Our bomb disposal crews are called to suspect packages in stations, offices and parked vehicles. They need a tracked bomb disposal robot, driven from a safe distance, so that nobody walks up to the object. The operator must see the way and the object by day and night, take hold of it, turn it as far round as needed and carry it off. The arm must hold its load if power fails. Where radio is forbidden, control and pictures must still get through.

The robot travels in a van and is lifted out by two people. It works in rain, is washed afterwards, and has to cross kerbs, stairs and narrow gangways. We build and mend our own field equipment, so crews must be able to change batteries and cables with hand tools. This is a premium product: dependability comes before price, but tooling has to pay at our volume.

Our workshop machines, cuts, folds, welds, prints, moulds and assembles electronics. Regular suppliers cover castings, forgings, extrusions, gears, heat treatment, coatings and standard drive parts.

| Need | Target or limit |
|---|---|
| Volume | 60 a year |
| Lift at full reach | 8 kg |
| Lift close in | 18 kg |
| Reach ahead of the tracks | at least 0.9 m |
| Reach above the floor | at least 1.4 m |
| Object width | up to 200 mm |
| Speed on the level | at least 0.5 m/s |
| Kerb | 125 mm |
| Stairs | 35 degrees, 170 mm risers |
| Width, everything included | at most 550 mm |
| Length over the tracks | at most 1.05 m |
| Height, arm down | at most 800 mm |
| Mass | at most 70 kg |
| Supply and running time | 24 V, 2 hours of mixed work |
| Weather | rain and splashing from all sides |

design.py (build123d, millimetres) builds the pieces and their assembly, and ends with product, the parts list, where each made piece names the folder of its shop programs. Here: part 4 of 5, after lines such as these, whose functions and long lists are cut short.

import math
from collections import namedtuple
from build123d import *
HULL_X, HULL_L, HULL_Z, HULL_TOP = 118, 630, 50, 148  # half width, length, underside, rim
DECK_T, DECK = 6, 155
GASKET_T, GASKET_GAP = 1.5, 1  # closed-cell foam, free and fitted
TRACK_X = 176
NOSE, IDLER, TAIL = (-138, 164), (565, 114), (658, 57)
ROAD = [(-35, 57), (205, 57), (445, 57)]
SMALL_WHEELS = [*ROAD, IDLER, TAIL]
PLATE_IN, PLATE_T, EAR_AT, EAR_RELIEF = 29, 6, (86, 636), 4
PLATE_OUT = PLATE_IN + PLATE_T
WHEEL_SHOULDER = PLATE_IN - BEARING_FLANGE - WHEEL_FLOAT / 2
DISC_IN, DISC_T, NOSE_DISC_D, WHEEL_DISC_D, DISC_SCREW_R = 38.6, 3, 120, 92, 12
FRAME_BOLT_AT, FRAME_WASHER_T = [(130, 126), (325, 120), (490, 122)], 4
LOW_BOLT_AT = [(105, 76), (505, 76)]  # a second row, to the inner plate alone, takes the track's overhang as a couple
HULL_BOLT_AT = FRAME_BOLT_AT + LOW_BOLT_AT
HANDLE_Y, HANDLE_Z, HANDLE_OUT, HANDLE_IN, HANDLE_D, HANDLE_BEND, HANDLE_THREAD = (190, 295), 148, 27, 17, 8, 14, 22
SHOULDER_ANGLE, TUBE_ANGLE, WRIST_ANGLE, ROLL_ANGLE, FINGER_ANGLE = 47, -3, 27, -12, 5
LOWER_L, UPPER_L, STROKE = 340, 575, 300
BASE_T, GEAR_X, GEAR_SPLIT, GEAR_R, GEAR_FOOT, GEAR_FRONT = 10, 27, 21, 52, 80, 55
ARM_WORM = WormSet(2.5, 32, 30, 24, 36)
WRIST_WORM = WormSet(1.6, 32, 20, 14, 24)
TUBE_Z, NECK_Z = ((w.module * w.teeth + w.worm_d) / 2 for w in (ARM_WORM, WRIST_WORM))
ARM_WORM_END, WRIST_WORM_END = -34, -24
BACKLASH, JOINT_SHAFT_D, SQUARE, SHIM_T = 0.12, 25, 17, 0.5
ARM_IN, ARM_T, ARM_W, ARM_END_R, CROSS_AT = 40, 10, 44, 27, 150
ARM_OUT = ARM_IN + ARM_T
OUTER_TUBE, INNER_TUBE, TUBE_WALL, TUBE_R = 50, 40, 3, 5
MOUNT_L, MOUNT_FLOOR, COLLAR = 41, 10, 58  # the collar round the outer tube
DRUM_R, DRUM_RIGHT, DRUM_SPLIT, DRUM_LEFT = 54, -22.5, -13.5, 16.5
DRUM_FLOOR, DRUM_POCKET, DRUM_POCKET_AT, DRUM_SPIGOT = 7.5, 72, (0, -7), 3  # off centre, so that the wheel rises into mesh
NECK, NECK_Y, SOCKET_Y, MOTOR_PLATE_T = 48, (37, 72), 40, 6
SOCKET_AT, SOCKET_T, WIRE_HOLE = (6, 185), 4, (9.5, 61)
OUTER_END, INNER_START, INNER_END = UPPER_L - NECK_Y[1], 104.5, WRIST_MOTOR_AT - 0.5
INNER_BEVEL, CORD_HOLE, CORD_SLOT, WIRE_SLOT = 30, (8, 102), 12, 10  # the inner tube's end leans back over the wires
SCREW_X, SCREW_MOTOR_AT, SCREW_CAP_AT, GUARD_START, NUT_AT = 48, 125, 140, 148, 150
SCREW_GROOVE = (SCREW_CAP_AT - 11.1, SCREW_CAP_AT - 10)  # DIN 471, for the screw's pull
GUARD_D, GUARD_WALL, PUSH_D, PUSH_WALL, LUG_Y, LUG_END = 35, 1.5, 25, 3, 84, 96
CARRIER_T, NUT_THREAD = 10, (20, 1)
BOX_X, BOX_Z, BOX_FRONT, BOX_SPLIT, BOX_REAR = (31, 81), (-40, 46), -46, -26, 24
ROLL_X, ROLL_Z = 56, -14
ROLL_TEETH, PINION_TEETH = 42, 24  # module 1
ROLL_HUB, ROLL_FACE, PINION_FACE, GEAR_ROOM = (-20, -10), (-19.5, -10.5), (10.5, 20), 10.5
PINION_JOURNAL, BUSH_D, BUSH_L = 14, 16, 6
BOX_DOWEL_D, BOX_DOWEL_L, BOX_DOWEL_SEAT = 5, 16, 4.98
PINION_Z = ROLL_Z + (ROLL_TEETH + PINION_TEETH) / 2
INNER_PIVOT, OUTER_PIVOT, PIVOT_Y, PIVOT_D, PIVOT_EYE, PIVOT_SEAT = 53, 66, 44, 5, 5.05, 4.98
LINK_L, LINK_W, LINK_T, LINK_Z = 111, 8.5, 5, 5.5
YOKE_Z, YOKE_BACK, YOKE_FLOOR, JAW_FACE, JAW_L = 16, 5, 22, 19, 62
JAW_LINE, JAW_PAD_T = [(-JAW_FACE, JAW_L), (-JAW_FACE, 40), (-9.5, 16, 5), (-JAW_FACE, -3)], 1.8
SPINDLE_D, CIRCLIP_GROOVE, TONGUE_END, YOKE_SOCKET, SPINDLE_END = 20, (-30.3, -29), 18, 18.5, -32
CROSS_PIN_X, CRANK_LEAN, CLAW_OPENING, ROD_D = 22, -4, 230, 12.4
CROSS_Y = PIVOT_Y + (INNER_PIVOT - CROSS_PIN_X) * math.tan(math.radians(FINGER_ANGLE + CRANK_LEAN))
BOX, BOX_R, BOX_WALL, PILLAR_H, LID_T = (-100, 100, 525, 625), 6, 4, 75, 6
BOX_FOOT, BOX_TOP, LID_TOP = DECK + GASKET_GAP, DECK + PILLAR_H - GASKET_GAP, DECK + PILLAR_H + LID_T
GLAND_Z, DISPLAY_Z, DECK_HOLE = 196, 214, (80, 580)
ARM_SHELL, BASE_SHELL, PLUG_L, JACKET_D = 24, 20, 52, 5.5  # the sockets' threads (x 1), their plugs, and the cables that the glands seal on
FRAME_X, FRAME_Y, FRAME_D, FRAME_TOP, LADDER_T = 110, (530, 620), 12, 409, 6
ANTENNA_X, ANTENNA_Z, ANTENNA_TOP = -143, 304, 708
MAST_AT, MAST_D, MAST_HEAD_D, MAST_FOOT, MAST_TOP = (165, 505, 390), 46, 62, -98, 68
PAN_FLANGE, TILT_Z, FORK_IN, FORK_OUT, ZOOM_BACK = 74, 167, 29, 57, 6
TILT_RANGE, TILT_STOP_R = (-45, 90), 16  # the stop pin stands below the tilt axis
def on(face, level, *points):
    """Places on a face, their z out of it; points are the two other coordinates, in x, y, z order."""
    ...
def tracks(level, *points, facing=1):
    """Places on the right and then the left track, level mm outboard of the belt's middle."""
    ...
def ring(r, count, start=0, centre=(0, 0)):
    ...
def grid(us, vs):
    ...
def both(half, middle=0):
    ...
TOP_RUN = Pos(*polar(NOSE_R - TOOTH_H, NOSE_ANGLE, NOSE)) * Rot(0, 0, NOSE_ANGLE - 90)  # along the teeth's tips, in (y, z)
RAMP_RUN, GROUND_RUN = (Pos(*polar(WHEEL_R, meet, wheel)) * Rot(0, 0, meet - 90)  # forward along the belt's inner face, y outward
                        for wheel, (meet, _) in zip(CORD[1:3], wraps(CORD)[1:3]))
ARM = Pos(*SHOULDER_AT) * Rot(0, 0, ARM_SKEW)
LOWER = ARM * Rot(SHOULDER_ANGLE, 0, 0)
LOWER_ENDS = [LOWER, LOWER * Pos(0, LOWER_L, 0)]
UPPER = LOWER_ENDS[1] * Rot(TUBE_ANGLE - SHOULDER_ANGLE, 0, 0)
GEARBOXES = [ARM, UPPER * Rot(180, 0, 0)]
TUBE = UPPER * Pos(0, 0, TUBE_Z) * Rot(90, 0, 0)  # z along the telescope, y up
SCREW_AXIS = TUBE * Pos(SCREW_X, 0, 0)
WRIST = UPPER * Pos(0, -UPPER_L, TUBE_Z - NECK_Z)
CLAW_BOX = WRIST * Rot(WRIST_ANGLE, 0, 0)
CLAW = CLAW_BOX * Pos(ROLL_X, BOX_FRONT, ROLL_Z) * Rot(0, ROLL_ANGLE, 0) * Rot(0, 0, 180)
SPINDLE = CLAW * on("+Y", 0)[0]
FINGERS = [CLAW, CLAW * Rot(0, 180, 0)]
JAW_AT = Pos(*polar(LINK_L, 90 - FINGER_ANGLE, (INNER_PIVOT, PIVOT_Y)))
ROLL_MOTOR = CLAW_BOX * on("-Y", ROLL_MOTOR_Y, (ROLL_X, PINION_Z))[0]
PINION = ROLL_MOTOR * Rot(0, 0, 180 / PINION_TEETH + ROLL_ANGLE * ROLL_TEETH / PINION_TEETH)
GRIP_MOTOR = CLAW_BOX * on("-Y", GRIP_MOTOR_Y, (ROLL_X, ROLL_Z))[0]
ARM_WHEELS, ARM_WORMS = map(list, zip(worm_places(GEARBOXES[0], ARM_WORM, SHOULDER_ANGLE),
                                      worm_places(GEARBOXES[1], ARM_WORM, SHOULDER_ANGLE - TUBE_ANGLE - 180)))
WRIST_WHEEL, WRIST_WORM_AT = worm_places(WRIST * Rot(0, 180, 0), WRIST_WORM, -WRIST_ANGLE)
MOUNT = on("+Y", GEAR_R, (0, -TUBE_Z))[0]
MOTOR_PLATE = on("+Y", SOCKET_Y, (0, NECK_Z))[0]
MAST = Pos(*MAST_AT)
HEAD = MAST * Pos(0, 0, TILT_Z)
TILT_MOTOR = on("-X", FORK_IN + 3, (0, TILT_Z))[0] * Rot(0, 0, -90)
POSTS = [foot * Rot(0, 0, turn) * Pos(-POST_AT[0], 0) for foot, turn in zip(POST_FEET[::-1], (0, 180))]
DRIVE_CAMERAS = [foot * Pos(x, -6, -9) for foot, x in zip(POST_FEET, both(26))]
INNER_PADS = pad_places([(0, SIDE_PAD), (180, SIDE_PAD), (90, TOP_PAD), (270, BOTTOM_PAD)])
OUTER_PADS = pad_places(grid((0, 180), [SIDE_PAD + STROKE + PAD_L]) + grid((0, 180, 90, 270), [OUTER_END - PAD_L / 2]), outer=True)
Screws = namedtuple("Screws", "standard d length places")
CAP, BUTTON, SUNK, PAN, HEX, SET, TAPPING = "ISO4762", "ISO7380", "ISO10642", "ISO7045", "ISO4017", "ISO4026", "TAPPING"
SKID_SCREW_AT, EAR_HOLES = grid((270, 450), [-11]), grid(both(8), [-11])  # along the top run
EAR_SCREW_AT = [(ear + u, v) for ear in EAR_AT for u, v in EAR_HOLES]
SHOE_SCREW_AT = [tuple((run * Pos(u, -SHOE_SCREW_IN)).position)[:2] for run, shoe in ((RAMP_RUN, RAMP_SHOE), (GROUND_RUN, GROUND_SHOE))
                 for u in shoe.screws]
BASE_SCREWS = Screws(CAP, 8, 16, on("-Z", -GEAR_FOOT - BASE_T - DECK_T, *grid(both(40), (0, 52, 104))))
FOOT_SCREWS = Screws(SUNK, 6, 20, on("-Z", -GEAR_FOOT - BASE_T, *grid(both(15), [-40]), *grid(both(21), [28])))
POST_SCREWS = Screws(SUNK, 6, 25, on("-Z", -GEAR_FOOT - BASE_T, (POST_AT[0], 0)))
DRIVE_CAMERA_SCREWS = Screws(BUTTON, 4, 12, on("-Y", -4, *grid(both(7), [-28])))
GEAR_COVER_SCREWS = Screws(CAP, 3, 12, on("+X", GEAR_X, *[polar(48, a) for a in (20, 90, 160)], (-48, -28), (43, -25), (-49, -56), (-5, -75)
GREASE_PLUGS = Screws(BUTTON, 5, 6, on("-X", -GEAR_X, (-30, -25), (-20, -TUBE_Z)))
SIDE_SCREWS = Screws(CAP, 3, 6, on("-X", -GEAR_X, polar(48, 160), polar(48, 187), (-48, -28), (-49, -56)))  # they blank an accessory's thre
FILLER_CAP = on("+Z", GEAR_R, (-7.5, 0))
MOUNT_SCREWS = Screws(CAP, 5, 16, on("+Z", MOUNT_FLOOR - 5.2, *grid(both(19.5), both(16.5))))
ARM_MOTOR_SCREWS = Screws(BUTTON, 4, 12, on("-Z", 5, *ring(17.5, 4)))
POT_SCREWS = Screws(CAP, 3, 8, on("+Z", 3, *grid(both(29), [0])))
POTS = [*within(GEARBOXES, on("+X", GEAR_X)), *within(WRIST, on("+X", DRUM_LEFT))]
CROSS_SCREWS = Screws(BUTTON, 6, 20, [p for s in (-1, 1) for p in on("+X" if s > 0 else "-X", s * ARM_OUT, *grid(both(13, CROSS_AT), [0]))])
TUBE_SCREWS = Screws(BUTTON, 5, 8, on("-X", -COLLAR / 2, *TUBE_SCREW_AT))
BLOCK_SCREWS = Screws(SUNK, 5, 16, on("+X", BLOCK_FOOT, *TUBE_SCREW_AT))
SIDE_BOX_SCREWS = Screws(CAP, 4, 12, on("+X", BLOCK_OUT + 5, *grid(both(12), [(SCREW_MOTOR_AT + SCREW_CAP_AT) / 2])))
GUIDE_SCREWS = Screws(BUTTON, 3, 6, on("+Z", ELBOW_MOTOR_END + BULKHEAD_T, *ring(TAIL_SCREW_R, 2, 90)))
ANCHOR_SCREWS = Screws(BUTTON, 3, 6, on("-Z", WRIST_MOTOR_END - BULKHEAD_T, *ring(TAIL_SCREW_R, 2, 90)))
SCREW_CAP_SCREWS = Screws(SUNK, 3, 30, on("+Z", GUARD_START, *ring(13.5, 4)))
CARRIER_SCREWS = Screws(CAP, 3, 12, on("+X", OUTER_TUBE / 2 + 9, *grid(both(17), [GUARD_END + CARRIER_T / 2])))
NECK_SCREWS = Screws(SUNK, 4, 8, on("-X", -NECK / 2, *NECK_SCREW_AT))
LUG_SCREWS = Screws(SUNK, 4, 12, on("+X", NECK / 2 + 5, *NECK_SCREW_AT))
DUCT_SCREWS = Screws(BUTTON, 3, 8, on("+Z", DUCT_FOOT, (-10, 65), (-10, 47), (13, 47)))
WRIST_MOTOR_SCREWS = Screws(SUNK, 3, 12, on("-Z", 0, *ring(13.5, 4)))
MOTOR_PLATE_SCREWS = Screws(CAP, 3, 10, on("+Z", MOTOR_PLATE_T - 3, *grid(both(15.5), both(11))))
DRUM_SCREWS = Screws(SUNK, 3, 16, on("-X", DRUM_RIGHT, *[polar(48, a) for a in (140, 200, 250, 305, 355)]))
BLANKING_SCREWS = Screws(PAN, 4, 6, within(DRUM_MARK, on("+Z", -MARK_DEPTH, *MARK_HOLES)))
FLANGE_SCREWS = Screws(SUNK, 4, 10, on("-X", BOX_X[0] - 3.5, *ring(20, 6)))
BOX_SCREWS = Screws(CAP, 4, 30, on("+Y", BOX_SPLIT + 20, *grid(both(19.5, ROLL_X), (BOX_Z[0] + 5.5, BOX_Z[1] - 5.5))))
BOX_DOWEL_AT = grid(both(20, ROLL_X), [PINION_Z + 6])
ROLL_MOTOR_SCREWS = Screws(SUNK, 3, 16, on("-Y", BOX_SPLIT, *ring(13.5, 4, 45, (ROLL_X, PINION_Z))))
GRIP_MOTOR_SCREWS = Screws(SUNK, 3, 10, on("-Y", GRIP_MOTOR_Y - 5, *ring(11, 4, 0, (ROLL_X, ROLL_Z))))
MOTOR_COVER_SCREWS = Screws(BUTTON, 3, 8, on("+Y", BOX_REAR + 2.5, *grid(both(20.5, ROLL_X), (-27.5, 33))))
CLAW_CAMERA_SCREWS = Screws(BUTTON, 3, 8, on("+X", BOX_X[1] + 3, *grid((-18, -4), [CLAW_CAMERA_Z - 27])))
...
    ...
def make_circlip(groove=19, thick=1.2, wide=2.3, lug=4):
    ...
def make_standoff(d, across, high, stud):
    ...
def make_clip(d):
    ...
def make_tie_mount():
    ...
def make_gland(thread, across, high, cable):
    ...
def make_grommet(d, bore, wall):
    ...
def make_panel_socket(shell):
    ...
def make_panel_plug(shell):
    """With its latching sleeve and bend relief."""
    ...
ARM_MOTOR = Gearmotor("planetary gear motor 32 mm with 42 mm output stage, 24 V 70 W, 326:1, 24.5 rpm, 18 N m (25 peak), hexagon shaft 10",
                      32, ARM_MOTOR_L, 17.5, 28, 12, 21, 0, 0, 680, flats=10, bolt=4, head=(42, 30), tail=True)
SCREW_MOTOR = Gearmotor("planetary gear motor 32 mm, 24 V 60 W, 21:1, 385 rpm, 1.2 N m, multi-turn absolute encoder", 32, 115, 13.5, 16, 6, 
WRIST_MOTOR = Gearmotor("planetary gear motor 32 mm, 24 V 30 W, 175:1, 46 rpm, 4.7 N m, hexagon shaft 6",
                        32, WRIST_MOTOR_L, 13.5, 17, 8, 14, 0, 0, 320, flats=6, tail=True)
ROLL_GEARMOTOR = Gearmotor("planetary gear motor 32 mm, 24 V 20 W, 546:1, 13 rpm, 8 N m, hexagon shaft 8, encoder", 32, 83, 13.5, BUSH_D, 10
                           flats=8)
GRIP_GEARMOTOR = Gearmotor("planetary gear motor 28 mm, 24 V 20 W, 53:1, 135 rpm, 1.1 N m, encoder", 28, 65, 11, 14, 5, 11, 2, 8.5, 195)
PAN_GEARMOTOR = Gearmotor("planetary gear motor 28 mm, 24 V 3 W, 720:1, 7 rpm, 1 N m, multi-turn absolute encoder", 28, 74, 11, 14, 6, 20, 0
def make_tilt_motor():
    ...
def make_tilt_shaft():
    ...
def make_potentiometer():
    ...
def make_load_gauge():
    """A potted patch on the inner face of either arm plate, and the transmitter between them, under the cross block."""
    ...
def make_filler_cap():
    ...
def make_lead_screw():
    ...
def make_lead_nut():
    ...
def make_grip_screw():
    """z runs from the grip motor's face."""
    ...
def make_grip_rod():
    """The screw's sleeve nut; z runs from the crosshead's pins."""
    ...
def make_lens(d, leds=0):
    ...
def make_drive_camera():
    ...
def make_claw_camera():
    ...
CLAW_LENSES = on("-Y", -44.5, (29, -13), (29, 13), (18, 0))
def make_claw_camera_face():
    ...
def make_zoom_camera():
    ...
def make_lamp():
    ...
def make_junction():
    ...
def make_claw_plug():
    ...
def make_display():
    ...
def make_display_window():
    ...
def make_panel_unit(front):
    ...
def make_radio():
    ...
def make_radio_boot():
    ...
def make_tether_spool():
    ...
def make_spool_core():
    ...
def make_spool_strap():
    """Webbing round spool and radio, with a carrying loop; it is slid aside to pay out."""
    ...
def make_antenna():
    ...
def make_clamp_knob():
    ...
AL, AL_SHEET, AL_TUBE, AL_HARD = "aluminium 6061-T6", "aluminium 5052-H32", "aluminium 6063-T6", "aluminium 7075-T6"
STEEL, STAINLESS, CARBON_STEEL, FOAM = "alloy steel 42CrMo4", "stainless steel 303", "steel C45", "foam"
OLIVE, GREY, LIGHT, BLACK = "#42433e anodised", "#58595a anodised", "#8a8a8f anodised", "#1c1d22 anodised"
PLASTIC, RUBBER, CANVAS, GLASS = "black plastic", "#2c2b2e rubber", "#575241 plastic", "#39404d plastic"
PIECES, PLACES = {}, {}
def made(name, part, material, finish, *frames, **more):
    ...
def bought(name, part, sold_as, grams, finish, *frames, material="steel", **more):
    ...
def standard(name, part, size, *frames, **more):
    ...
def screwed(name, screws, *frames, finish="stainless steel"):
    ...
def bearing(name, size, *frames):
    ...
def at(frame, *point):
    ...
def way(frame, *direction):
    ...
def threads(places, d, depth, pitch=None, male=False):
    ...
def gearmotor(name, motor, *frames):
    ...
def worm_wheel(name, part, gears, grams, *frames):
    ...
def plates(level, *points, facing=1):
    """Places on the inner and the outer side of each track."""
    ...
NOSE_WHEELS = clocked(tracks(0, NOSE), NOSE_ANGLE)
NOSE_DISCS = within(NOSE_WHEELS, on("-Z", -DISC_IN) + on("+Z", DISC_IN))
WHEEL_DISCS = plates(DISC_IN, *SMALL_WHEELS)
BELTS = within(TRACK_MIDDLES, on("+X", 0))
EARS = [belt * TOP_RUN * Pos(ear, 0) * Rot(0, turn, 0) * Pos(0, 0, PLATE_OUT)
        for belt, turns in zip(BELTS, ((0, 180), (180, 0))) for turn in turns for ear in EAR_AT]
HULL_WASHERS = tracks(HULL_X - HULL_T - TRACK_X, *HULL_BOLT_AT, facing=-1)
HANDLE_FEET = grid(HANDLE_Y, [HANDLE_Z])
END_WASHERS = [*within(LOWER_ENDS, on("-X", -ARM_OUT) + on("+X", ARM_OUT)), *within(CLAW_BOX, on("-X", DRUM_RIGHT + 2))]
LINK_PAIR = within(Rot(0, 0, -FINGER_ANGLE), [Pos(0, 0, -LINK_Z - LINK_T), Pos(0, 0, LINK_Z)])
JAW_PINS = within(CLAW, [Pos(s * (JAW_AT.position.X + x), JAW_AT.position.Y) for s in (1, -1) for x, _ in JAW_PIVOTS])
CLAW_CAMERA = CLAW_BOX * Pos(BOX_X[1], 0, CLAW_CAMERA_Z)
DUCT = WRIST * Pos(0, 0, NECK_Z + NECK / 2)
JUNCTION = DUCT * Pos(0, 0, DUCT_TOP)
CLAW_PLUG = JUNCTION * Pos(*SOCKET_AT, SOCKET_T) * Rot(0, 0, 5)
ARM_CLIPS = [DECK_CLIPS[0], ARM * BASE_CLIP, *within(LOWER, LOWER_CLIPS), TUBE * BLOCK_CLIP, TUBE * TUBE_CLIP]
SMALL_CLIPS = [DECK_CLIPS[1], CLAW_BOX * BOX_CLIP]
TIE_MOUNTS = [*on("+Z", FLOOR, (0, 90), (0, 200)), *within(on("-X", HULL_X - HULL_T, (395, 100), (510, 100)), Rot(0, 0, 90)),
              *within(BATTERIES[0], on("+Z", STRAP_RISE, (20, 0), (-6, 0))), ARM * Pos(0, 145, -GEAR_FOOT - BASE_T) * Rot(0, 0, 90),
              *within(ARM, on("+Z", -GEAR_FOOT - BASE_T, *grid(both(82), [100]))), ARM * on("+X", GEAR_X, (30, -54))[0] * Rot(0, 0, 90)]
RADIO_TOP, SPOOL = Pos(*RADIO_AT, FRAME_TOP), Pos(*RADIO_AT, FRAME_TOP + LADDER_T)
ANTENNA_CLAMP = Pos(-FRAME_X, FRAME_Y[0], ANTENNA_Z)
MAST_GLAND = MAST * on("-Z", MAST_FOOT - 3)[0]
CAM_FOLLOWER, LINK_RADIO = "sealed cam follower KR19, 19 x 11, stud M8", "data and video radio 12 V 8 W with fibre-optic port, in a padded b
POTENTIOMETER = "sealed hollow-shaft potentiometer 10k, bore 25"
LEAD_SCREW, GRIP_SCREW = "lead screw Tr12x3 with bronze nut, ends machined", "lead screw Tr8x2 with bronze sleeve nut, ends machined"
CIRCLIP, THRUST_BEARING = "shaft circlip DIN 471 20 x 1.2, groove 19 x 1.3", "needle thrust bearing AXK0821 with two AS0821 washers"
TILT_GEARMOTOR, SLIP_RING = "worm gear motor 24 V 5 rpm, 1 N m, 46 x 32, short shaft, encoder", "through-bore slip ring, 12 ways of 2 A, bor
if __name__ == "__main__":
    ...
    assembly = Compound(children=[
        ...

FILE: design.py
        *made("Clamp bar", make_clamp_bar(), AL_HARD, OLIVE, [Pos(x, 0, 0) for x in both(TRACK_X - PLATE_OUT - 5)]),  # Clamp bar
        *made("Frame spacer", make_frame_spacer(), AL, OLIVE, tracks(0, *FRAME_BOLT_AT)),  # Frame spacer
        *made("Frame standoff", make_frame_standoff(), AL, OLIVE, tracks(HULL_X - TRACK_X, *HULL_BOLT_AT)),  # Frame standoff
        *screwed("Hull bolt", Screws(HEX, 8, 50, on("+Z", 1.6)), HULL_WASHERS),  # Hull bolt
        *standard("Hull washer", make_sleeve(8.4, 16, 1.6), "ISO7089 M8", HULL_WASHERS),  # Hull washer
        *standard("Hull nut washer", make_sleeve(8.4, 16, 1.6), "ISO7089 M8", tracks(-PLATE_IN, *LOW_BOLT_AT)),  # Hull nut washer
        *standard("Hull nut", make_nut(8, 13, 6.8, 2.4), "ISO7040 M8", tracks(1.6 - PLATE_IN, *LOW_BOLT_AT), finish="blackened steel"),  # Hull nut
        *screwed("Frame bolt", Screws(HEX, 8, 25, tracks(PLATE_OUT + FRAME_WASHER_T, *FRAME_BOLT_AT))),  # Frame bolt
        *bought("Frame washer", make_sleeve(8.4, 21, FRAME_WASHER_T), "heavy washer DIN 7349 8.4 x 21 x 4", 9, "blackened steel",
                tracks(PLATE_OUT, *FRAME_BOLT_AT)),  # Frame washer
        *made("Belt skid", make_belt_skid(), "HDPE", PLASTIC, BELTS, TOP_RUN),  # Belt skid
        *made("Ramp skid", make_ramp_skid(), "HDPE", PLASTIC, BELTS, RAMP_RUN),  # Ramp skid
        *made("Ground skid", make_ground_skid(), "HDPE", PLASTIC, BELTS, GROUND_RUN),  # Ground skid
        *screwed("Skid screw", Screws(BUTTON, 5, 16, plates(PLATE_OUT, *on_top_run(SKID_SCREW_AT), *SHOE_SCREW_AT))),  # Skid screw
        *made("Guide ear", make_guide_ear(), AL, "#35303c anodised", EARS),  # Guide ear
        *screwed("Ear screw", Screws(SUNK, 5, 30, plates(PLATE_OUT + 10, *on_top_run(EAR_SCREW_AT))), finish="blackened steel"),  # Ear screw
        *made("Handle", make_handle(), "stainless steel 304", "stainless steel", tracks(PLATE_OUT, (sum(HANDLE_Y) / 2, HANDLE_Z)),
              threads=threads(on("-Z", -HANDLE_IN, *grid(both((HANDLE_Y[1] - HANDLE_Y[0]) / 2), [0])), HANDLE_D, HANDLE_THREAD, male=True)),  # Handle
        *standard("Handle collar nut", make_nut(8, 13, 4), "ISO4035 M8", tracks(PLATE_OUT, *HANDLE_FEET)),  # Handle collar nut
        *standard("Handle nut", make_nut(8, 13, 6.8, 2.4), "ISO7040 M8", tracks(PLATE_IN, *HANDLE_FEET, facing=-1)),  # Handle nut

        *made("Nose wheel", make_nose_wheel(), AL, BLACK, NOSE_WHEELS),  # Nose wheel
        *made("Road wheel", make_road_wheel(), AL, BLACK, tracks(0, *ROAD)),  # Road wheel
        *made("Tail wheel", make_tail_wheel(), CARBON_STEEL, "blackened steel", tracks(0, IDLER, TAIL)),  # Tail wheel
        *bearing("Wheel bearing outer", "F6807", plates(WHEEL_SHOULDER, NOSE, *SMALL_WHEELS)),  # Wheel bearing outer
        *bearing("Wheel bearing inner", "F6807", plates(WHEEL_SHOULDER, NOSE, *SMALL_WHEELS)),  # Wheel bearing inner
        *made("Nose disc", make_nose_disc(), AL, BLACK, NOSE_DISCS),  # Nose disc
        *made("Wheel disc", make_wheel_disc(), AL, BLACK, WHEEL_DISCS),  # Wheel disc
        *screwed("Nose disc screw", Screws(HEX, 6, 16, on("+Z", DISC_T, *ring(DISC_SCREW_R, 2))), NOSE_DISCS),  # Nose disc screw
        *screwed("Wheel disc screw", Screws(HEX, 6, 16, on("+Z", DISC_T, *ring(DISC_SCREW_R, 2))), WHEEL_DISCS),  # Wheel disc screw
        *made("Track belt", make_track_belt(), "rubber NR", RUBBER, BELTS),  # Track belt
        *bought("Belt cords", make_belt_cords(), "endless drum-cured flat belt 70 x 3 with aramid cords, 1950 long, 28 kN, grooved and punched",
                340, RUBBER, BELTS, material="rubber NR"),  # Belt cords

        *made("Base plate", make_base_plate(), AL, OLIVE, ARM),  # Base plate
        *screwed("Base screw", BASE_SCREWS, ARM),  # Base screw
        *screwed("Foot screw", FOOT_SCREWS, ARM),  # Foot screw
        *made("Camera post", make_camera_post(), AL, BLACK, ARM, POSTS),  # Camera post
        *screwed("Post screw", POST_SCREWS, ARM, POSTS),  # Post screw
        *bought("Drive camera", make_drive_camera(), "sealed video camera 12 V 2 W with LED ring", 130, BLACK, ARM, DRIVE_CAMERAS,
                material="aluminium"),  # Drive camera
        *bought("Drive lens", make_lens(28, 10), "sealed video camera 12 V 2 W with LED ring", 3, GLASS, ARM, DRIVE_CAMERAS, on("-Y", -10),
                material="glass"),  # Drive lens
        *screwed("Drive camera screw", DRIVE_CAMERA_SCREWS, ARM, DRIVE_CAMERAS),  # Drive camera screw
        *made("Gear housing", make_gear_housing(), AL, GREY, GEARBOXES),  # Gear housing
        *made("Gear cover", make_gear_cover(), AL, GREY, GEARBOXES),  # Gear cover
        *screwed("Gear cover screw", GEAR_COVER_SCREWS, GEARBOXES, finish="blackened steel"),  # Gear cover screw
        *screwed("Grease plug", GREASE_PLUGS, GEARBOXES, finish="blackened steel"),  # Grease plug
        *screwed("Side screw", SIDE_SCREWS, GEARBOXES, finish="blackened steel"),  # Side screw
        *bought("Filler cap", make_filler_cap(), "knurled filler cap M6", 1, PLASTIC, GEARBOXES, FILLER_CAP, material="PA6",
                threads=threads(on("+Z", 0), 6, 6, male=True)),  # Filler cap
        *made("Motor mount", make_motor_mount(), AL, GREY, GEARBOXES[0], MOUNT),  # Motor mount
        *made("Elbow mount", make_elbow_mount(), AL, GREY, GEARBOXES[1], MOUNT),  # Elbow mount
        *screwed("Mount screw", MOUNT_SCREWS, GEARBOXES, MOUNT),  # Mount screw
        *gearmotor("Arm motor", ARM_MOTOR, GEARBOXES, MOUNT, on("-Z", MOUNT_FLOOR)),  # Arm motor
        *gearmotor("Arm motor shaft", ARM_MOTOR, ARM_WORMS, on("-Z", GEAR_R + MOUNT_FLOOR)),  # Arm motor shaft
        *screwed("Arm motor screw", ARM_MOTOR_SCREWS, GEARBOXES, MOUNT),  # Arm motor screw
        *made("Arm worm", make_arm_worm(), STEEL, "steel", ARM_WORMS),  # Arm worm
        *bought("Arm worm shim", make_sleeve(30, 37, SHIM_T), "bearing shim 30 x 37, chosen from 0.3 to 0.9 thick", 1.4, "steel", ARM_WORMS,
                Pos(0, 0, GEAR_R + 2)),  # Arm worm shim
        *bearing("Worm bearing outer", "7002", ARM_WORMS, Pos(0, 0, ARM_WORM_END)),  # Worm bearing outer
        *bearing("Worm bearing inner", "7002", ARM_WORMS, Pos(0, 0, ARM_WORM_END)),  # Worm bearing inner
        *bearing("Input bearing outer", "7904", ARM_WORMS, Pos(0, 0, GEAR_R - 7)),  # Input bearing outer
        *bearing("Input bearing inner", "7904", ARM_WORMS, Pos(0, 0, GEAR_R - 7)),  # Input bearing inner
        *worm_wheel("Arm worm wheel", make_arm_worm_wheel(), ARM_WORM, 660, ARM_WHEELS),  # Arm worm wheel
        *made("Joint shaft", make_joint_shaft(), STEEL, "nickel", ARM_WHEELS),  # Joint shaft
        *bought("Joint key", make_key(8, 25), "parallel key DIN6885 A 8 x 7 x 25, steel C45", 10, "steel", ARM_WHEELS,
                [Location(), Rot(0, 0, 180)], key_place(JOINT_SHAFT_D, 8, 0)),  # Joint key
        *bearing("Joint bearing outer", "6005", LOWER_ENDS, on("-X", -13) + on("+X", 13)),  # Joint bearing outer
        *bearing("Joint bearing inner", "6005", LOWER_ENDS, on("-X", -13) + on("+X", 13)),  # Joint bearing inner
        *made("Joint hub", make_joint_hub(), AL, "aluminium", LOWER_ENDS, on("-X", 0)),  # Joint hub
        *bought("Potentiometer", make_potentiometer(), POTENTIOMETER, 30, PLASTIC, POTS, material="PA6"),  # Potentiometer
        *bought("Potentiometer rotor", make_sleeve(JOINT_SHAFT_D + 0.05, 30, 13), POTENTIOMETER, 22, "steel", POTS, Pos(0, 0, -2)),  # Potentiometer rotor
        *bought("Support washer", make_sleeve(25.1, 35, 2), "support washer DIN 988 25 x 35 x 2", 7, "steel", LOWER_ENDS,
                on("-X", ARM_IN)),  # Support washer
        *screwed("Potentiometer screw", POT_SCREWS, POTS),  # Potentiometer screw
        *made("Arm plate", make_arm_plate(), AL, LIGHT, LOWER, [Pos(-ARM_IN - ARM_OUT, 0, 0), Location()]),  # Arm plate
        *made("Cross block", make_cross_block(), AL, GREY, LOWER),  # Cross block
        *screwed("Cross screw", CROSS_SCREWS, LOWER),  # Cross screw
        *bought("Load gauge", make_load_gauge(), "bonded strain gauge bridge with potted two-wire transmitter, 4 to 20 mA, 9 to 30 V", 22, PLASTIC, LOWER,
                material="PA6"),  # Load gauge
        *made("End washer", make_end_washer(), AL, "aluminium", END_WASHERS),  # End washer
        *screwed("End screw", Screws(SUNK, 6, 16, on("+Z", 5)), END_WASHERS),  # End screw

        *made("Outer tube", make_outer_tube(), AL, OLIVE, TUBE),  # Outer tube
        *screwed("Tube screw", TUBE_SCREWS, TUBE),  # Tube screw
        *made("Inner tube", make_inner_tube(), AL, GREY, TUBE),  # Inner tube
        *made("Wear pad", make_wear_pad(), "acetal (POM)", PLASTIC, TUBE, INNER_PADS + OUTER_PADS),  # Wear pad
        *made("Cord guide", make_cord_guide(), "PA12", PLASTIC, TUBE),  # Cord guide
        *screwed("Guide screw", GUIDE_SCREWS, TUBE),  # Guide screw
        *made("Cord anchor", make_cord_anchor(), "PA12", PLASTIC, TUBE),  # Cord anchor
        *screwed("Anchor screw", ANCHOR_SCREWS, TUBE),  # Anchor screw
        *bought("Tube grommet", make_grommet(CORD_SLOT, 8, TUBE_WALL), "split rubber grommet for a 12 mm hole, 12 x 8, 3 mm panel", 0.7, RUBBER, TUBE,
                on("-Y", -OUTER_TUBE / 2, CORD_HOLE), material="rubber", flexible=True),  # Tube grommet
        *made("Guard carrier", make_guard_carrier(), "PA12", PLASTIC, TUBE),  # Guard carrier
        *screwed("Carrier screw", CARRIER_SCREWS, TUBE),  # Carrier screw
        *made("Screw block", make_screw_block(), AL, BLACK, TUBE),  # Screw block
        *screwed("Block screw", BLOCK_SCREWS, TUBE),  # Block screw
        *gearmotor("Telescope motor", SCREW_MOTOR, SCREW_AXIS, Pos(0, 0, SCREW_MOTOR_AT)),  # Telescope motor
        *gearmotor("Telescope motor shaft", SCREW_MOTOR, SCREW_AXIS, Pos(0, 0, SCREW_MOTOR_AT)),  # Telescope motor shaft
        *bearing("Screw bearing outer", "71800", SCREW_AXIS, [Pos(0, 0, SCREW_CAP_AT - z) for z in (10, 5)]),  # Screw bearing outer
        *bearing("Screw bearing inner", "71800", SCREW_AXIS, [Pos(0, 0, SCREW_CAP_AT - z) for z in (10, 5)]),  # Screw bearing inner
        *bought("Lead screw", make_lead_screw(), LEAD_SCREW, 240, "stainless steel", SCREW_AXIS, material="stainless steel"),  # Lead screw
        *bought("Screw circlip", make_circlip(9.6, 1, 1.6, 3.3), "shaft circlip DIN 471 10 x 1, groove 9.6 x 1.1", 0.35, "blackened steel",
                SCREW_AXIS, Pos(0, 0, SCREW_GROOVE[0] + 0.05), material="spring steel", flexible=True),  # Screw circlip
        *bought("Lead nut", make_lead_nut(), LEAD_SCREW, 85, "bronze", SCREW_AXIS, material="bronze",
                threads=threads(on("-Z", NUT_AT + 10), NUT_THREAD[0], 16, NUT_THREAD[1], True)),  # Lead nut
        *standard("Lead screw pin", make_dowel(2, 12), "ISO2338 2x12", SCREW_AXIS,
                  on("+X", -6, (0, SCREW_MOTOR_AT + SCREW_MOTOR.pin_at))),  # Lead screw pin
        *made("Screw cap", make_screw_cap(), AL, BLACK, SCREW_AXIS),  # Screw cap
        *screwed("Cap screw", SCREW_CAP_SCREWS, SCREW_AXIS),  # Cap screw
        *made("Side box", make_side_box(), "PA12", PLASTIC, TUBE),  # Side box
        *screwed("Side box screw", SIDE_BOX_SCREWS, TUBE),  # Side box screw
        *made("Guard tube", make_guard_tube(), AL_TUBE, BLACK, SCREW_AXIS),  # Guard tube
        *made("Push tube", make_push_tube(), AL, "aluminium", SCREW_AXIS),  # Push tube
        *made("Push lug", make_push_lug(), AL_HARD, BLACK, WRIST),  # Push lug
        *screwed("Lug screw", LUG_SCREWS, WRIST),  # Lug screw
        *standard("Lug pin", make_dowel(4, 30), "ISO2338 4x30", WRIST, Pos(SCREW_X, LUG_Y + 6, NECK_Z - 15)),  # Lug pin

        *made("Wrist drum", make_wrist_drum(), AL, GREY, WRIST),  # Wrist drum
        *made("Wrist cover", make_wrist_cover(), AL, GREY, WRIST),  # Wrist cover
        *screwed("Drum screw", DRUM_SCREWS, WRIST),  # Drum screw
        *screwed("Blanking screw", BLANKING_SCREWS, WRIST),  # Blanking screw
        *screwed("Neck screw", NECK_SCREWS, WRIST),  # Neck screw
        *made("Wrist motor plate", make_wrist_motor_plate(), AL, "aluminium", WRIST, MOTOR_PLATE),  # Wrist motor plate
        *gearmotor("Wrist motor", WRIST_MOTOR, WRIST, MOTOR_PLATE, on("-Z", MOTOR_PLATE_T)),  # Wrist motor
        *gearmotor("Wrist motor shaft", WRIST_MOTOR, WRIST_WORM_AT, on("-Z", SOCKET_Y + MOTOR_PLATE_T)),  # Wrist motor shaft
        *screwed("Wrist motor screw", WRIST_MOTOR_SCREWS, WRIST, MOTOR_PLATE),  # Wrist motor screw
        *made("Wrist worm", make_wrist_worm(), STEEL, "steel", WRIST_WORM_AT),  # Wrist worm
        *screwed("Motor plate screw", MOTOR_PLATE_SCREWS, WRIST, MOTOR_PLATE),  # Motor plate screw
        *bearing("Wrist worm bearing outer", "7900", WRIST_WORM_AT, Pos(0, 0, WRIST_WORM_END)),  # Wrist worm bearing outer
        *bearing("Wrist worm bearing inner", "7900", WRIST_WORM_AT, Pos(0, 0, WRIST_WORM_END)),  # Wrist worm bearing inner
        *bearing("Wrist input bearing outer", "7901", WRIST_WORM_AT, Pos(0, 0, SOCKET_Y - 6)),  # Wrist input bearing outer
        *bearing("Wrist input bearing inner", "7901", WRIST_WORM_AT, Pos(0, 0, SOCKET_Y - 6)),  # Wrist input bearing inner
        *bought("Worm shim", make_sleeve(15, 21, SHIM_T), "shim washer DIN 988 15 x 21, chosen from 0.3 to 0.9 thick", 0.7, "steel", WRIST_WORM_AT,
                Pos(0, 0, WRIST_WORM_END - SHIM_T)),  # Worm shim
        *worm_wheel("Wrist worm wheel", make_wrist_worm_wheel(), WRIST_WORM, 190, WRIST_WHEEL),  # Wrist worm wheel
        *made("Wrist shaft", make_wrist_shaft(), STAINLESS, "stainless steel", CLAW_BOX, on("+X", 0)),  # Wrist shaft
        *bought("Wrist key", make_key(8, 16), "parallel key DIN6885 A 8 x 7 x 16, steel C45", 6, "steel", CLAW_BOX, on("+X", 0),
                key_place(JOINT_SHAFT_D, 8, -3.75)),  # Wrist key
        *bearing("Wrist bearing outer", "6805", WRIST, on("+X", DRUM_FLOOR) + on("-X", DRUM_SPLIT)),  # Wrist bearing outer
        *bearing("Wrist bearing inner", "6805", WRIST, on("+X", DRUM_FLOOR) + on("-X", DRUM_SPLIT)),  # Wrist bearing inner
        *screwed("Flange screw", FLANGE_SCREWS, CLAW_BOX),  # Flange screw
        *made("Socket duct", make_socket_duct(), "PA12", "#4c4f57 plastic", DUCT),  # Socket duct
        *screwed("Duct screw", DUCT_SCREWS, DUCT),  # Duct screw
        *bought("Junction block", make_junction(), "potted flange socket M12, 17 pins, with side lead", 10, PLASTIC, JUNCTION, material="PA6",
                threads=threads(on("+Z", SOCKET_T + 6, SOCKET_AT), 12, 6, 1, True)),  # Junction block
        *bought("Claw plug", make_claw_plug(), "moulded angled M12 plug, 17 pins", 15, "#f0b010 plastic", CLAW_PLUG, material="PVC",
                threads=threads(on("-Z", 0), 12, 6, 1)),  # Claw plug

        *made("Claw box front", make_claw_box_front(), AL, BLACK, CLAW_BOX),  # Claw box front
        *made("Claw box rear", make_claw_box_rear(), AL, BLACK, CLAW_BOX),  # Claw box rear
        *screwed("Box screw", BOX_SCREWS, CLAW_BOX),  # Box screw
        *standard("Box dowel", make_dowel(BOX_DOWEL_D, BOX_DOWEL_L), f"ISO2338 {BOX_DOWEL_D}x{BOX_DOWEL_L}", CLAW_BOX,
                  on("+Y", BOX_SPLIT - BOX_DOWEL_L / 2, *BOX_DOWEL_AT)),  # Box dowel
        *screwed("Box plug", BOX_PLUG, CLAW_BOX, finish="blackened steel"),  # Box plug
        *made("Motor cover", make_motor_cover(), "PA12", PLASTIC, CLAW_BOX),  # Motor cover
        *screwed("Motor cover screw", MOTOR_COVER_SCREWS, CLAW_BOX),  # Motor cover screw
        *bought("Claw camera", make_claw_camera(), "sealed video camera 12 V 2 W with two LED lamps", 110, LIGHT, CLAW_CAMERA,
                material="aluminium"),  # Claw camera
        *bought("Claw camera face", make_claw_camera_face(), "sealed video camera 12 V 2 W with two LED lamps", 5, "#3a3b40 plastic",
                CLAW_CAMERA, material="PC"),  # Claw camera face
        *bought("Claw lens", make_lens(11), "sealed video camera 12 V 2 W with two LED lamps", 1, "#8c8f99 plastic", CLAW_CAMERA,
                CLAW_LENSES, material="glass"),  # Claw lens
        *screwed("Claw camera screw", CLAW_CAMERA_SCREWS, CLAW_BOX),  # Claw camera screw
        *gearmotor("Roll motor", ROLL_GEARMOTOR, ROLL_MOTOR, Rot(0, 0, 45)),  # Roll motor
        *gearmotor("Roll motor shaft", ROLL_GEARMOTOR, PINION),  # Roll motor shaft
        *screwed("Roll motor screw", ROLL_MOTOR_SCREWS, CLAW_BOX),  # Roll motor screw
        *made("Roll pinion", make_roll_pinion(), STEEL, "steel", PINION),  # Roll pinion
        *bought("Pinion bush", make_sleeve(PINION_JOURNAL, BUSH_D + 0.03, BUSH_L), "wrapped steel bush with PTFE lining 14 x 16 x 6", 2, "steel", CLAW_BOX,
                on("+Y", BOX_SPLIT - GEAR_ROOM - BUSH_L, (ROLL_X, PINION_Z)) + on("-Y", BOX_SPLIT + BUSH_L, (ROLL_X, PINION_Z))),  # Pinion bush
        *made("Roll gear", make_roll_gear(), STEEL, "steel", SPINDLE),  # Roll gear
        *made("Roll spindle", make_roll_spindle(), STAINLESS, "stainless steel", SPINDLE),  # Roll spindle
        *bought("Roll key", make_key(4, 10), "parallel key DIN6885 A 4 x 4 x 10, steel C45", 1.2, "steel", SPINDLE,
                [Location(), Rot(0, 0, 180)], key_place(SPINDLE_D, 4, sum(ROLL_HUB) / 2)),  # Roll key
        *bearing("Roll bearing outer", "6904", SPINDLE, [Pos(0, 0, ROLL_HUB[1]), Pos(0, 0, CIRCLIP_GROOVE[1])]),  # Roll bearing outer
        *bearing("Roll bearing inner", "6904", SPINDLE, [Pos(0, 0, ROLL_HUB[1]), Pos(0, 0, CIRCLIP_GROOVE[1])]),  # Roll bearing inner
        *bought("Spindle circlip", make_circlip(), CIRCLIP, 1.3, "blackened steel", SPINDLE,
                Pos(0, 0, CIRCLIP_GROOVE[0] + 0.05), material="spring steel", flexible=True),  # Spindle circlip
        *gearmotor("Grip motor", GRIP_GEARMOTOR, GRIP_MOTOR),  # Grip motor
        *gearmotor("Grip motor shaft", GRIP_GEARMOTOR, GRIP_MOTOR),  # Grip motor shaft
        *screwed("Grip motor screw", GRIP_MOTOR_SCREWS, CLAW_BOX),  # Grip motor screw
        *bought("Grip screw", make_grip_screw(), GRIP_SCREW, 28, "stainless steel", GRIP_MOTOR, material="stainless steel"),  # Grip screw
        *standard("Grip screw pin", make_dowel(2, 16), "ISO2338 2x16", GRIP_MOTOR, on("-X", 8, (0, GRIP_GEARMOTOR.pin_at))),  # Grip screw pin
        *bought("Thrust cage", make_sleeve(8.1, 21, 3), THRUST_BEARING, 4, "steel", SPINDLE, Pos(0, 0, SPINDLE_END - 4)),  # Thrust cage
        *bought("Thrust washer", make_sleeve(8.1, 21, 1), THRUST_BEARING, 2, "steel", SPINDLE, Pos(0, 0, SPINDLE_END - 1)),  # Thrust washer
        *bought("Grip shim", make_sleeve(12, 18, SHIM_T), "shim washer DIN 988 12 x 18 x 0.5", 0.6, "steel", GRIP_MOTOR, Pos(0, 0, 5)),  # Grip shim
        *bought("Grip rod", make_grip_rod(), GRIP_SCREW, 42, "nickel", SPINDLE, Pos(0, 0, CROSS_Y), material="bronze",
                threads=threads(on("+Z", 18), 6, 12, male=True)),  # Grip rod

        *made("Claw yoke", make_claw_yoke(), AL_HARD, BLACK, CLAW),  # Claw yoke
        *screwed("Yoke screw", YOKE_SCREWS, CLAW),  # Yoke screw
        *made("Crosshead", make_crosshead(), AL_HARD, BLACK, CLAW, Pos(0, CROSS_Y, 0)),  # Crosshead
        *standard("Rod nut", make_nut(6, 10, 5.2, 1.8), "ISO7040 M6", SPINDLE, Pos(0, 0, CROSS_Y + 9.6)),  # Rod nut
        *bought("Rod washer", make_sleeve(6.4, 16, 1.6), "wide washer 6.4 x 16 x 1.6", 2, "blackened steel", SPINDLE, Pos(0, 0, CROSS_Y + 8)),  # Rod washer
        *standard("Crosshead pin", make_dowel(PIVOT_D, 20), "ISO2338 5x20", CLAW, on("+Z", -10, *grid(both(CROSS_PIN_X), [CROSS_Y]))),  # Crosshead pin
        *made("Finger crank", make_finger_crank(), AL_HARD, BLACK, FINGERS, Pos(INNER_PIVOT, PIVOT_Y), LINK_PAIR),  # Finger crank
        *made("Finger link", make_finger_link(), AL_HARD, BLACK, FINGERS, Pos(OUTER_PIVOT, PIVOT_Y), LINK_PAIR),  # Finger link
        *standard("Yoke pin", make_dowel(PIVOT_D, 30), "ISO2338 5x30", CLAW,
                  on("-Z", 30 - YOKE_Z, *grid((*both(INNER_PIVOT), *both(OUTER_PIVOT)), [PIVOT_Y]))),  # Yoke pin
        *made("Jaw", make_jaw(), AL_HARD, "#858486 anodised", FINGERS, JAW_AT),  # Jaw
        *bought("Jaw pad", make_jaw_pad(), "ribbed nitrile strip 10 mm, 70 Shore A, 70 long", 1.3, RUBBER, FINGERS, JAW_AT,
                [Pos(0, 0, z) for z in both((YOKE_Z + LINK_Z) / 2)], material="rubber NBR"),  # Jaw pad
        *made("Jaw pin", make_jaw_pin(), STAINLESS, "stainless steel", JAW_PINS),  # Jaw pin
        *screwed("Jaw pin screw", Screws(BUTTON, 3, 6, on("-Z", -LINK_Z - LINK_T - 0.1)), JAW_PINS),  # Jaw pin screw

        *made("Rear box", make_rear_box(), AL_TUBE, OLIVE),  # Rear box
        *made("Box gasket", make_box_gasket(), FOAM, RUBBER, [Pos(0, 0, BOX_FOOT - GASKET_T), Pos(0, 0, BOX_TOP)]),  # Box gasket
        *bought("Box pillar", make_standoff(4, 7, PILLAR_H, DECK_T), "brass spacer M4 x 75 with 6 mm stud", 26, "brass",
                on("+Z", DECK + PILLAR_H, *PILLAR_AT), material="brass",
                threads=threads(on("+Z", 0), 4, 8) + threads(on("+Z", -PILLAR_H), 4, DECK_T, male=True)),  # Box pillar
        *standard("Sealing washer", make_sleeve(4.3, 9, 0.8), "NYLON M4", on("+Z", LID_TOP, *PILLAR_AT), finish=PLASTIC),  # Sealing washer
        *made("Box lid", make_box_lid(), AL, OLIVE),  # Box lid
        *screwed("Box lid screw", BOX_LID_SCREWS),  # Box lid screw
        *bought("Deck grommet", make_grommet(24, 7.5, DECK_T), "split gel grommet that seals a wire bundle, for a 24 mm hole in 6 mm plate", 5, RUBBER,
                on("+Z", DECK, DECK_HOLE), material="rubber", flexible=True),  # Deck grommet
        *bought("Small gland", make_gland(12, 15, 22, JACKET_D), "black cable gland M12, IP68, for 3.5 to 7 mm", 4, PLASTIC, [*SMALL_GLANDS, MAST_GLAND],
                material="PA6", threads=threads(on("+Z", 0), 12, 8, 1.5, True)),  # Small gland
        *bought("Arm socket", make_panel_socket(ARM_SHELL), "sealed push-pull panel socket M24 x 1, 26 ways: 4 of 0.9 mm for 8 A, 22 of 0.7 mm for 4 A",
                42, "nickel", ARM_SOCKET, material="brass", threads=threads(on("+Z", 0), ARM_SHELL, 8, 1, True)),  # Arm socket
        *bought("Base socket", make_panel_socket(BASE_SHELL), "sealed push-pull panel socket M20 x 1, 14 ways of 0.7 mm for 6.5 A",
                26, "nickel", BASE_SOCKET, material="brass", threads=threads(on("+Z", 0), BASE_SHELL, 8, 1, True)),  # Base socket
        *bought("Arm plug", make_panel_plug(ARM_SHELL), "sealed push-pull cable plug, 26 ways", 48, "nickel", ARM_SOCKET, material="brass"),  # Arm plug
        *bought("Base plug", make_panel_plug(BASE_SHELL), "sealed push-pull cable plug, 14 ways", 30, "nickel", BASE_SOCKET, material="brass"),  # Base plug
        *bought("Battery display", make_display(), "sealed LED voltmeter 8 to 32 V, self-adhesive", 25, PLASTIC,
                on("-Y", BOX[2], (0, DISPLAY_Z)), material="ABS"),  # Battery display
        *bought("Display window", make_display_window(), "sealed LED voltmeter 8 to 32 V, self-adhesive", 1, "#8c1c22 plastic",
                on("-Y", BOX[2], (0, DISPLAY_Z)), material="PC"),  # Display window
        *bought("Stop button", make_panel_unit("mushroom"), "sealed emergency stop, M16 body, 1 NC 5 A", 18, "red plastic", STOP_BUTTON,
                material="PA6", threads=threads(on("+Z", 0), 16, 10, 1, True)),  # Stop button
        *bought("Main switch", make_panel_unit("lever"), "sealed rotary main switch, M16 body, 5 A", 14, PLASTIC, MAIN_SWITCH,
                material="PA6", threads=threads(on("+Z", 0), 16, 10, 1, True)),  # Main switch
        *bought("Charging socket", make_panel_unit("cap"), "sealed 2-pole panel socket with cap, M16 body, 5 A", 12, PLASTIC, CHARGING_SOCKET,
                material="PA6", threads=threads(on("+Z", 0), 16, 10, 1, True)),  # Charging socket
        *bought("Switch nut", make_nut(16, 19, 3), "panel nut M16 x 1", 2, "nickel", PANEL, on("-Z", -BOX_WALL),
                material="brass", threads=threads(on("+Z", 3), 16, 3, 1)),  # Switch nut
        *made("Upright", make_upright(), AL, BLACK, on("+Z", 0, *UPRIGHT_AT)),  # Upright
        *screwed("Upright screw", UPRIGHT_SCREWS),  # Upright screw
        *made("Ladder", make_ladder(), AL, BLACK),  # Ladder
        *screwed("Ladder screw", LADDER_SCREWS),  # Ladder screw
        *bought("Radio", make_radio(), LINK_RADIO, 480, BLACK, RADIO_TOP, material="aluminium",
                threads=threads(on("+Z", 0, *grid(both(32), both(29))), 4, 9)),  # Radio
        *bought("Radio boot", make_radio_boot(), LINK_RADIO, 40, CANVAS, RADIO_TOP, material="PVC"),  # Radio boot
        *bought("Tether spool", make_tether_spool(), "fibre-optic tether spool, centre pay-out", 380, CANVAS, SPOOL, material="ABS"),  # Tether spool
        *bought("Spool core", make_spool_core(), "fibre-optic tether spool, centre pay-out", 60, PLASTIC, SPOOL, material="ABS"),  # Spool core
        *bought("Spool strap", make_spool_strap(), "webbing strap 18 mm with carrying loop", 25, "black", SPOOL, material="fabric"),  # Spool strap
        *screwed("Radio screw", RADIO_SCREWS),  # Radio screw

        *made("Antenna bracket", make_antenna_bracket(), AL, BLACK, ANTENNA_CLAMP),  # Antenna bracket
        *bought("Clamp knob", make_clamp_knob(), "lobed knob screw M5 x 12", 8, PLASTIC, ANTENNA_CLAMP, on("+X", FRAME_D / 2, (0, -6)),
                threads=threads(on("+Z", 12), 5, 12, male=True)),  # Clamp knob
        *bought("Antenna", make_antenna(), "rod antenna 2.4 GHz, 50 ohm, M10 bulkhead foot", 110, PLASTIC,
                Pos(ANTENNA_X, FRAME_Y[0], ANTENNA_Z), material="brass", threads=threads(on("+Z", 0), 10, 16, male=True)),  # Antenna

        *made("Mast bracket", make_mast_bracket(), AL, BLACK, MAST),  # Mast bracket
        *screwed("Bracket screw", BRACKET_SCREWS),  # Bracket screw
        *screwed("Mast screw", MAST_SCREWS),  # Mast screw
        *made("Mast housing", make_mast_housing(), AL, BLACK, MAST),  # Mast housing
        *made("Mast cap", make_mast_cap(), AL, BLACK, MAST),  # Mast cap
        *gearmotor("Pan motor", PAN_GEARMOTOR, MAST, Pos(0, 0, -2)),  # Pan motor
        *gearmotor("Pan motor shaft", PAN_GEARMOTOR, MAST, Pos(0, 0, -2)),  # Pan motor shaft
        *screwed("Pan motor screw", PAN_MOTOR_SCREWS, MAST),  # Pan motor screw
        *bought("Slip ring stator", make_sleeve(32, 48, 24), SLIP_RING, 50, PLASTIC, MAST, Pos(0, 0, 18), material="PA6"),  # Slip ring stator
        *bought("Slip ring rotor", make_sleeve(14.1, 31.8, 24), SLIP_RING, 25, PLASTIC, MAST, Pos(0, 0, 18), material="PA6"),  # Slip ring rotor
        *bearing("Pan bearing outer", "6808", MAST, [Pos(0, 0, MAST_TOP - z) for z in (14, 7)]),  # Pan bearing outer
        *bearing("Pan bearing inner", "6808", MAST, [Pos(0, 0, MAST_TOP - z) for z in (14, 7)]),  # Pan bearing inner
        *made("Pan spindle", make_pan_spindle(), AL, BLACK, MAST),  # Pan spindle
        *screwed("Pan set screw", Screws(SET, 3, 4, on("+X", 6.5, (0, 12))), MAST),  # Pan set screw
        *screwed("Mast plug", MAST_PLUG, MAST, finish="blackened steel"),  # Mast plug
        *made("Camera fork", make_camera_fork(), "PA12", PLASTIC, MAST),  # Camera fork
        *screwed("Fork screw", FORK_SCREWS, MAST),  # Fork screw
        *made("Fork cover", make_fork_cover(), AL_SHEET, BLACK, MAST),  # Fork cover
        *screwed("Fork cover screw", FORK_COVER_SCREWS, MAST),  # Fork cover screw
        *bought("Tilt motor", make_tilt_motor(), TILT_GEARMOTOR, 155, "zinc steel", MAST, TILT_MOTOR),  # Tilt motor
        *bought("Tilt motor shaft", make_tilt_shaft(), TILT_GEARMOTOR, 5, "steel", MAST, TILT_MOTOR),  # Tilt motor shaft
        *standard("Tilt pin", make_dowel(8, 32), "ISO2338 8x32", HEAD, on("-X", 6 - FORK_IN)),  # Tilt pin
        *standard("Tilt stop", make_dowel(4, 30), "ISO2338 4x30", HEAD, on("-X", 4.5 - FORK_IN, (0, -TILT_STOP_R))),  # Tilt stop
        *made("Camera head", make_camera_head(), "PA12", PLASTIC, HEAD),  # Camera head
        *made("Tilt hub", make_tilt_hub(), AL_HARD, "aluminium", MAST, TILT_MOTOR, Pos(0, 0, 3.5)),  # Tilt hub
        *made("Pod plug", make_pod_plug(), "rubber EPDM", RUBBER, HEAD),  # Pod plug
        *bought("Zoom camera", make_zoom_camera(), "zoom block camera 12 V 4 W with window", 170, BLACK, HEAD, material="aluminium"),  # Zoom camera
        *bought("Zoom lens", make_lens(28), "zoom block camera 12 V 4 W with window", 3, GLASS, HEAD, on("-Y", -52), material="glass"),  # Zoom lens
        *bought("Lamp", make_lamp(), "sealed LED spot lamp 22 mm, 12 V 2 W", 15, "chrome", HEAD,
                on("-Y", -30, *grid(both(12.5), [52])), material="aluminium"),  # Lamp

        *bought("Arm clip", make_clip(ARM_CLIP_D), "nylon cable clamp 6 mm, M4", 1, PLASTIC, ARM_CLIPS, material="PA6"),  # Arm clip
        *bought("Small clip", make_clip(SMALL_CLIP_D), "nylon cable clamp 4 mm, M4", 1, PLASTIC, SMALL_CLIPS, material="PA6"),  # Small clip
        *bought("Tie mount", make_tie_mount(), "adhesive cable tie mount 19 x 19", 0.8, PLASTIC, TIE_MOUNTS, material="PA6"),  # Tie mount
        *screwed("Clip screw", clip_screws(*ARM_CLIPS[:4], *SMALL_CLIPS)),  # Clip screw
        *screwed("Short clip screw", clip_screws(*ARM_CLIPS[4:], short=True)),  # Short clip screw
    ])

    # ------------------------------------------------------------ names of copies
    def every(*names):
        return [f"{name}-{k + 1}" for name in names for k in range(len(PLACES[name]))]

    def share(k, count, *names):
        """The k-th of count equal shares of each piece's copies."""
        return [c for name in names for n, c in enumerate(every(name)) if n * count // len(PLACES[name]) == k]

    def rings(name, *numbers):
        return [f"{name} bearing {which}-{n}" for n in numbers for which in ("outer", "inner")]

    def place_of(copy):
        name, _, number = copy.rpartition("-")
        return PLACES[name][int(number) - 1]

    # ------------------------------------------------------------ bodies, joints and joins
    WORLD, X, Y, Z = Location(), (1, 0, 0), (0, 1, 0), (0, 0, 1)
    RIGHT, FORWARD, DOWN = (-1, 0, 0), (0, -1, 0), (0, 0, -1)

    def joint(name, base, moves, frame, axis=Z, kind="hinge", **more):
        return {"name": name, "type": kind, "on": base, "moves": moves, "at": at(frame), "axis": way(frame, *axis), **more}

    def worm_body(k):
        return share(k, 2, "Arm worm", "Arm motor shaft", "Worm bearing inner", "Input bearing inner")

    def crosshead_travel(opening):
        angle = math.asin((opening / 2 + JAW_FACE + JAW_PAD_T - INNER_PIVOT) / LINK_L) + math.radians(CRANK_LEAN)
        return round(PIVOT_Y + (INNER_PIVOT - CROSS_PIN_X) * math.tan(angle) - CROSS_Y, 2)

    SHUT, OPEN = crosshead_travel(0.1), crosshead_travel(CLAW_OPENING)
    bodies = {
        "hull": ["Hull tub-1"],
        "lower arm": every("Arm plate", "Cross block", "Cross screw", "Joint shaft", "Joint key", "Arm worm wheel", "Joint hub", "Support washer",
                           "Joint bearing inner", "Load gauge")
        + every("End washer")[:4] + every("End screw")[:4] + every("Potentiometer rotor")[:2] + every("Arm clip")[2:4] + every("Clip screw")[2:4],
        "shoulder worm": worm_body(0),
        "elbow worm": worm_body(1),
        "upper arm": share(1, 2, "Gear housing", "Gear cover", "Gear cover screw", "Arm worm shim", "Mount screw", "Arm motor", "Arm motor screw",
                           "Grease plug", "Side screw", "Filler cap", "Worm bearing outer", "Input bearing outer", "Joint bearing outer")
        + share(1, 3, "Potentiometer", "Potentiometer screw") + every("Wear pad")[len(INNER_PADS):] + ["Arm clip-5", "Arm clip-6"]
        + every("Outer tube", "Tube screw", "Tube grommet", "Cord guide", "Guard carrier", "Carrier screw", "Screw block", "Block screw",
                "Telescope motor", "Screw bearing outer", "Screw cap", "Cap screw", "Guard tube", "Short clip screw", "Elbow mount", "Guide screw",
                "Side box", "Side box screw"),
        "telescope screw": every("Lead screw", "Lead screw pin", "Screw circlip", "Telescope motor shaft", "Screw bearing inner"),
        "forearm": every("Inner tube", "Lead nut", "Push tube", "Push lug", "Lug screw", "Lug pin", "Wrist drum", "Wrist cover", "Drum screw",
                         "Blanking screw", "Neck screw", "Wrist motor plate", "Wrist motor", "Wrist motor screw", "Wrist worm bearing outer",
                         "Wrist input bearing outer", "Wrist bearing outer", "Worm shim", "Socket duct", "Duct screw", "Junction block", "Claw plug",
                         "Motor plate screw", "Cord anchor", "Anchor screw")
        + share(2, 3, "Potentiometer", "Potentiometer screw") + every("Wear pad")[:len(INNER_PADS)],
        "wrist worm": every("Wrist worm", "Wrist motor shaft", "Wrist worm bearing inner", "Wrist input bearing inner"),
        "claw box": every("Claw box front", "Claw box rear", "Box screw", "Box plug", "Wrist shaft", "Wrist key", "Wrist worm wheel", "Wrist bearing inner",
                          "Flange screw", "Motor cover", "Motor cover screw", "Claw camera", "Claw camera face", "Claw lens", "Claw camera screw",
                          "Roll motor", "Roll motor screw", "Grip motor", "Grip motor screw", "Roll bearing outer", "Box dowel", "Pinion bush")
        + ["End washer-5", "End screw-5", "Potentiometer rotor-3", "Small clip-2", "Clip screw-6"],
        "roll pinion": every("Roll pinion", "Roll motor shaft"),
        "claw": every("Claw yoke", "Yoke screw", "Yoke pin", "Roll spindle", "Roll gear", "Roll key", "Roll bearing inner", "Spindle circlip",
                      "Thrust washer"),
        "grip screw": every("Grip screw", "Grip screw pin", "Grip motor shaft", "Thrust cage", "Grip shim"),
        "crosshead": every("Crosshead", "Crosshead pin", "Grip rod", "Rod washer", "Rod nut"),
        "camera fork": every("Camera fork", "Fork screw", "Fork cover", "Fork cover screw", "Tilt motor", "Tilt pin", "Tilt stop", "Pan spindle",
                             "Pan set screw", "Pan motor shaft", "Pan bearing inner", "Slip ring rotor"),
        "camera head": every("Camera head", "Zoom camera", "Zoom lens", "Lamp", "Pod plug", "Tilt hub", "Tilt motor shaft"),
    }
    FOLDED = 5 - (SHOULDER_ANGLE - TUBE_ANGLE)
    joints = [
        joint("shoulder", "hull", "lower arm", ARM, X, range=[-SHOULDER_ANGLE, 130 - SHOULDER_ANGLE]),
        joint("shoulder worm", "hull", "shoulder worm", ARM_WORMS[0]),
        joint("elbow", "lower arm", "upper arm", UPPER, RIGHT, range=[FOLDED, FOLDED + 150]),
        joint("elbow worm", "upper arm", "elbow worm", ARM_WORMS[1]),
        joint("telescope", "upper arm", "forearm", TUBE * Pos(0, 0, OUTER_END), kind="slide", range=[0, STROKE]),
        joint("telescope screw", "upper arm", "telescope screw", SCREW_AXIS * Pos(0, 0, SCREW_CAP_AT)),
        joint("wrist", "forearm", "claw box", WRIST, RIGHT, range=list(both(90, WRIST_ANGLE))),
        joint("wrist worm", "forearm", "wrist worm", WRIST_WORM_AT),
        joint("roll", "claw box", "claw", SPINDLE),
        joint("roll pinion", "claw box", "roll pinion", PINION),
        joint("grip", "claw", "crosshead", SPINDLE, kind="slide", range=[SHUT, OPEN]),
        joint("grip screw", "claw", "grip screw", GRIP_MOTOR),
        joint("pan", "hull", "camera fork", MAST * Pos(0, 0, MAST_TOP), range=[-180, 180]),
        joint("tilt", "camera fork", "camera head", HEAD, RIGHT, range=list(TILT_RANGE)),
    ]
    couples = [
        {"follows": "shoulder worm", "drive": "shoulder", "ratio": -ARM_WORM.teeth, "between": ["Arm worm-1", "Arm worm wheel-1"]},
        {"follows": "elbow worm", "drive": "elbow", "ratio": -ARM_WORM.teeth, "between": ["Arm worm-2", "Arm worm wheel-2"]},
        {"follows": "wrist worm", "drive": "wrist", "ratio": -WRIST_WORM.teeth, "between": ["Wrist worm-1", "Wrist worm wheel-1"]},
        {"follows": "roll pinion", "drive": "roll", "ratio": -ROLL_TEETH / PINION_TEETH, "between": ["Roll pinion-1", "Roll gear-1"]},
        {"follows": "telescope screw", "drive": "telescope", "ratio": -360 / 3, "between": ["Lead screw-1", "Lead nut-1"], "unit": True},
        {"follows": "grip screw", "drive": "grip", "ratio": -360 / 2, "between": ["Grip screw-1", "Grip rod-1"], "unit": True},
    ]
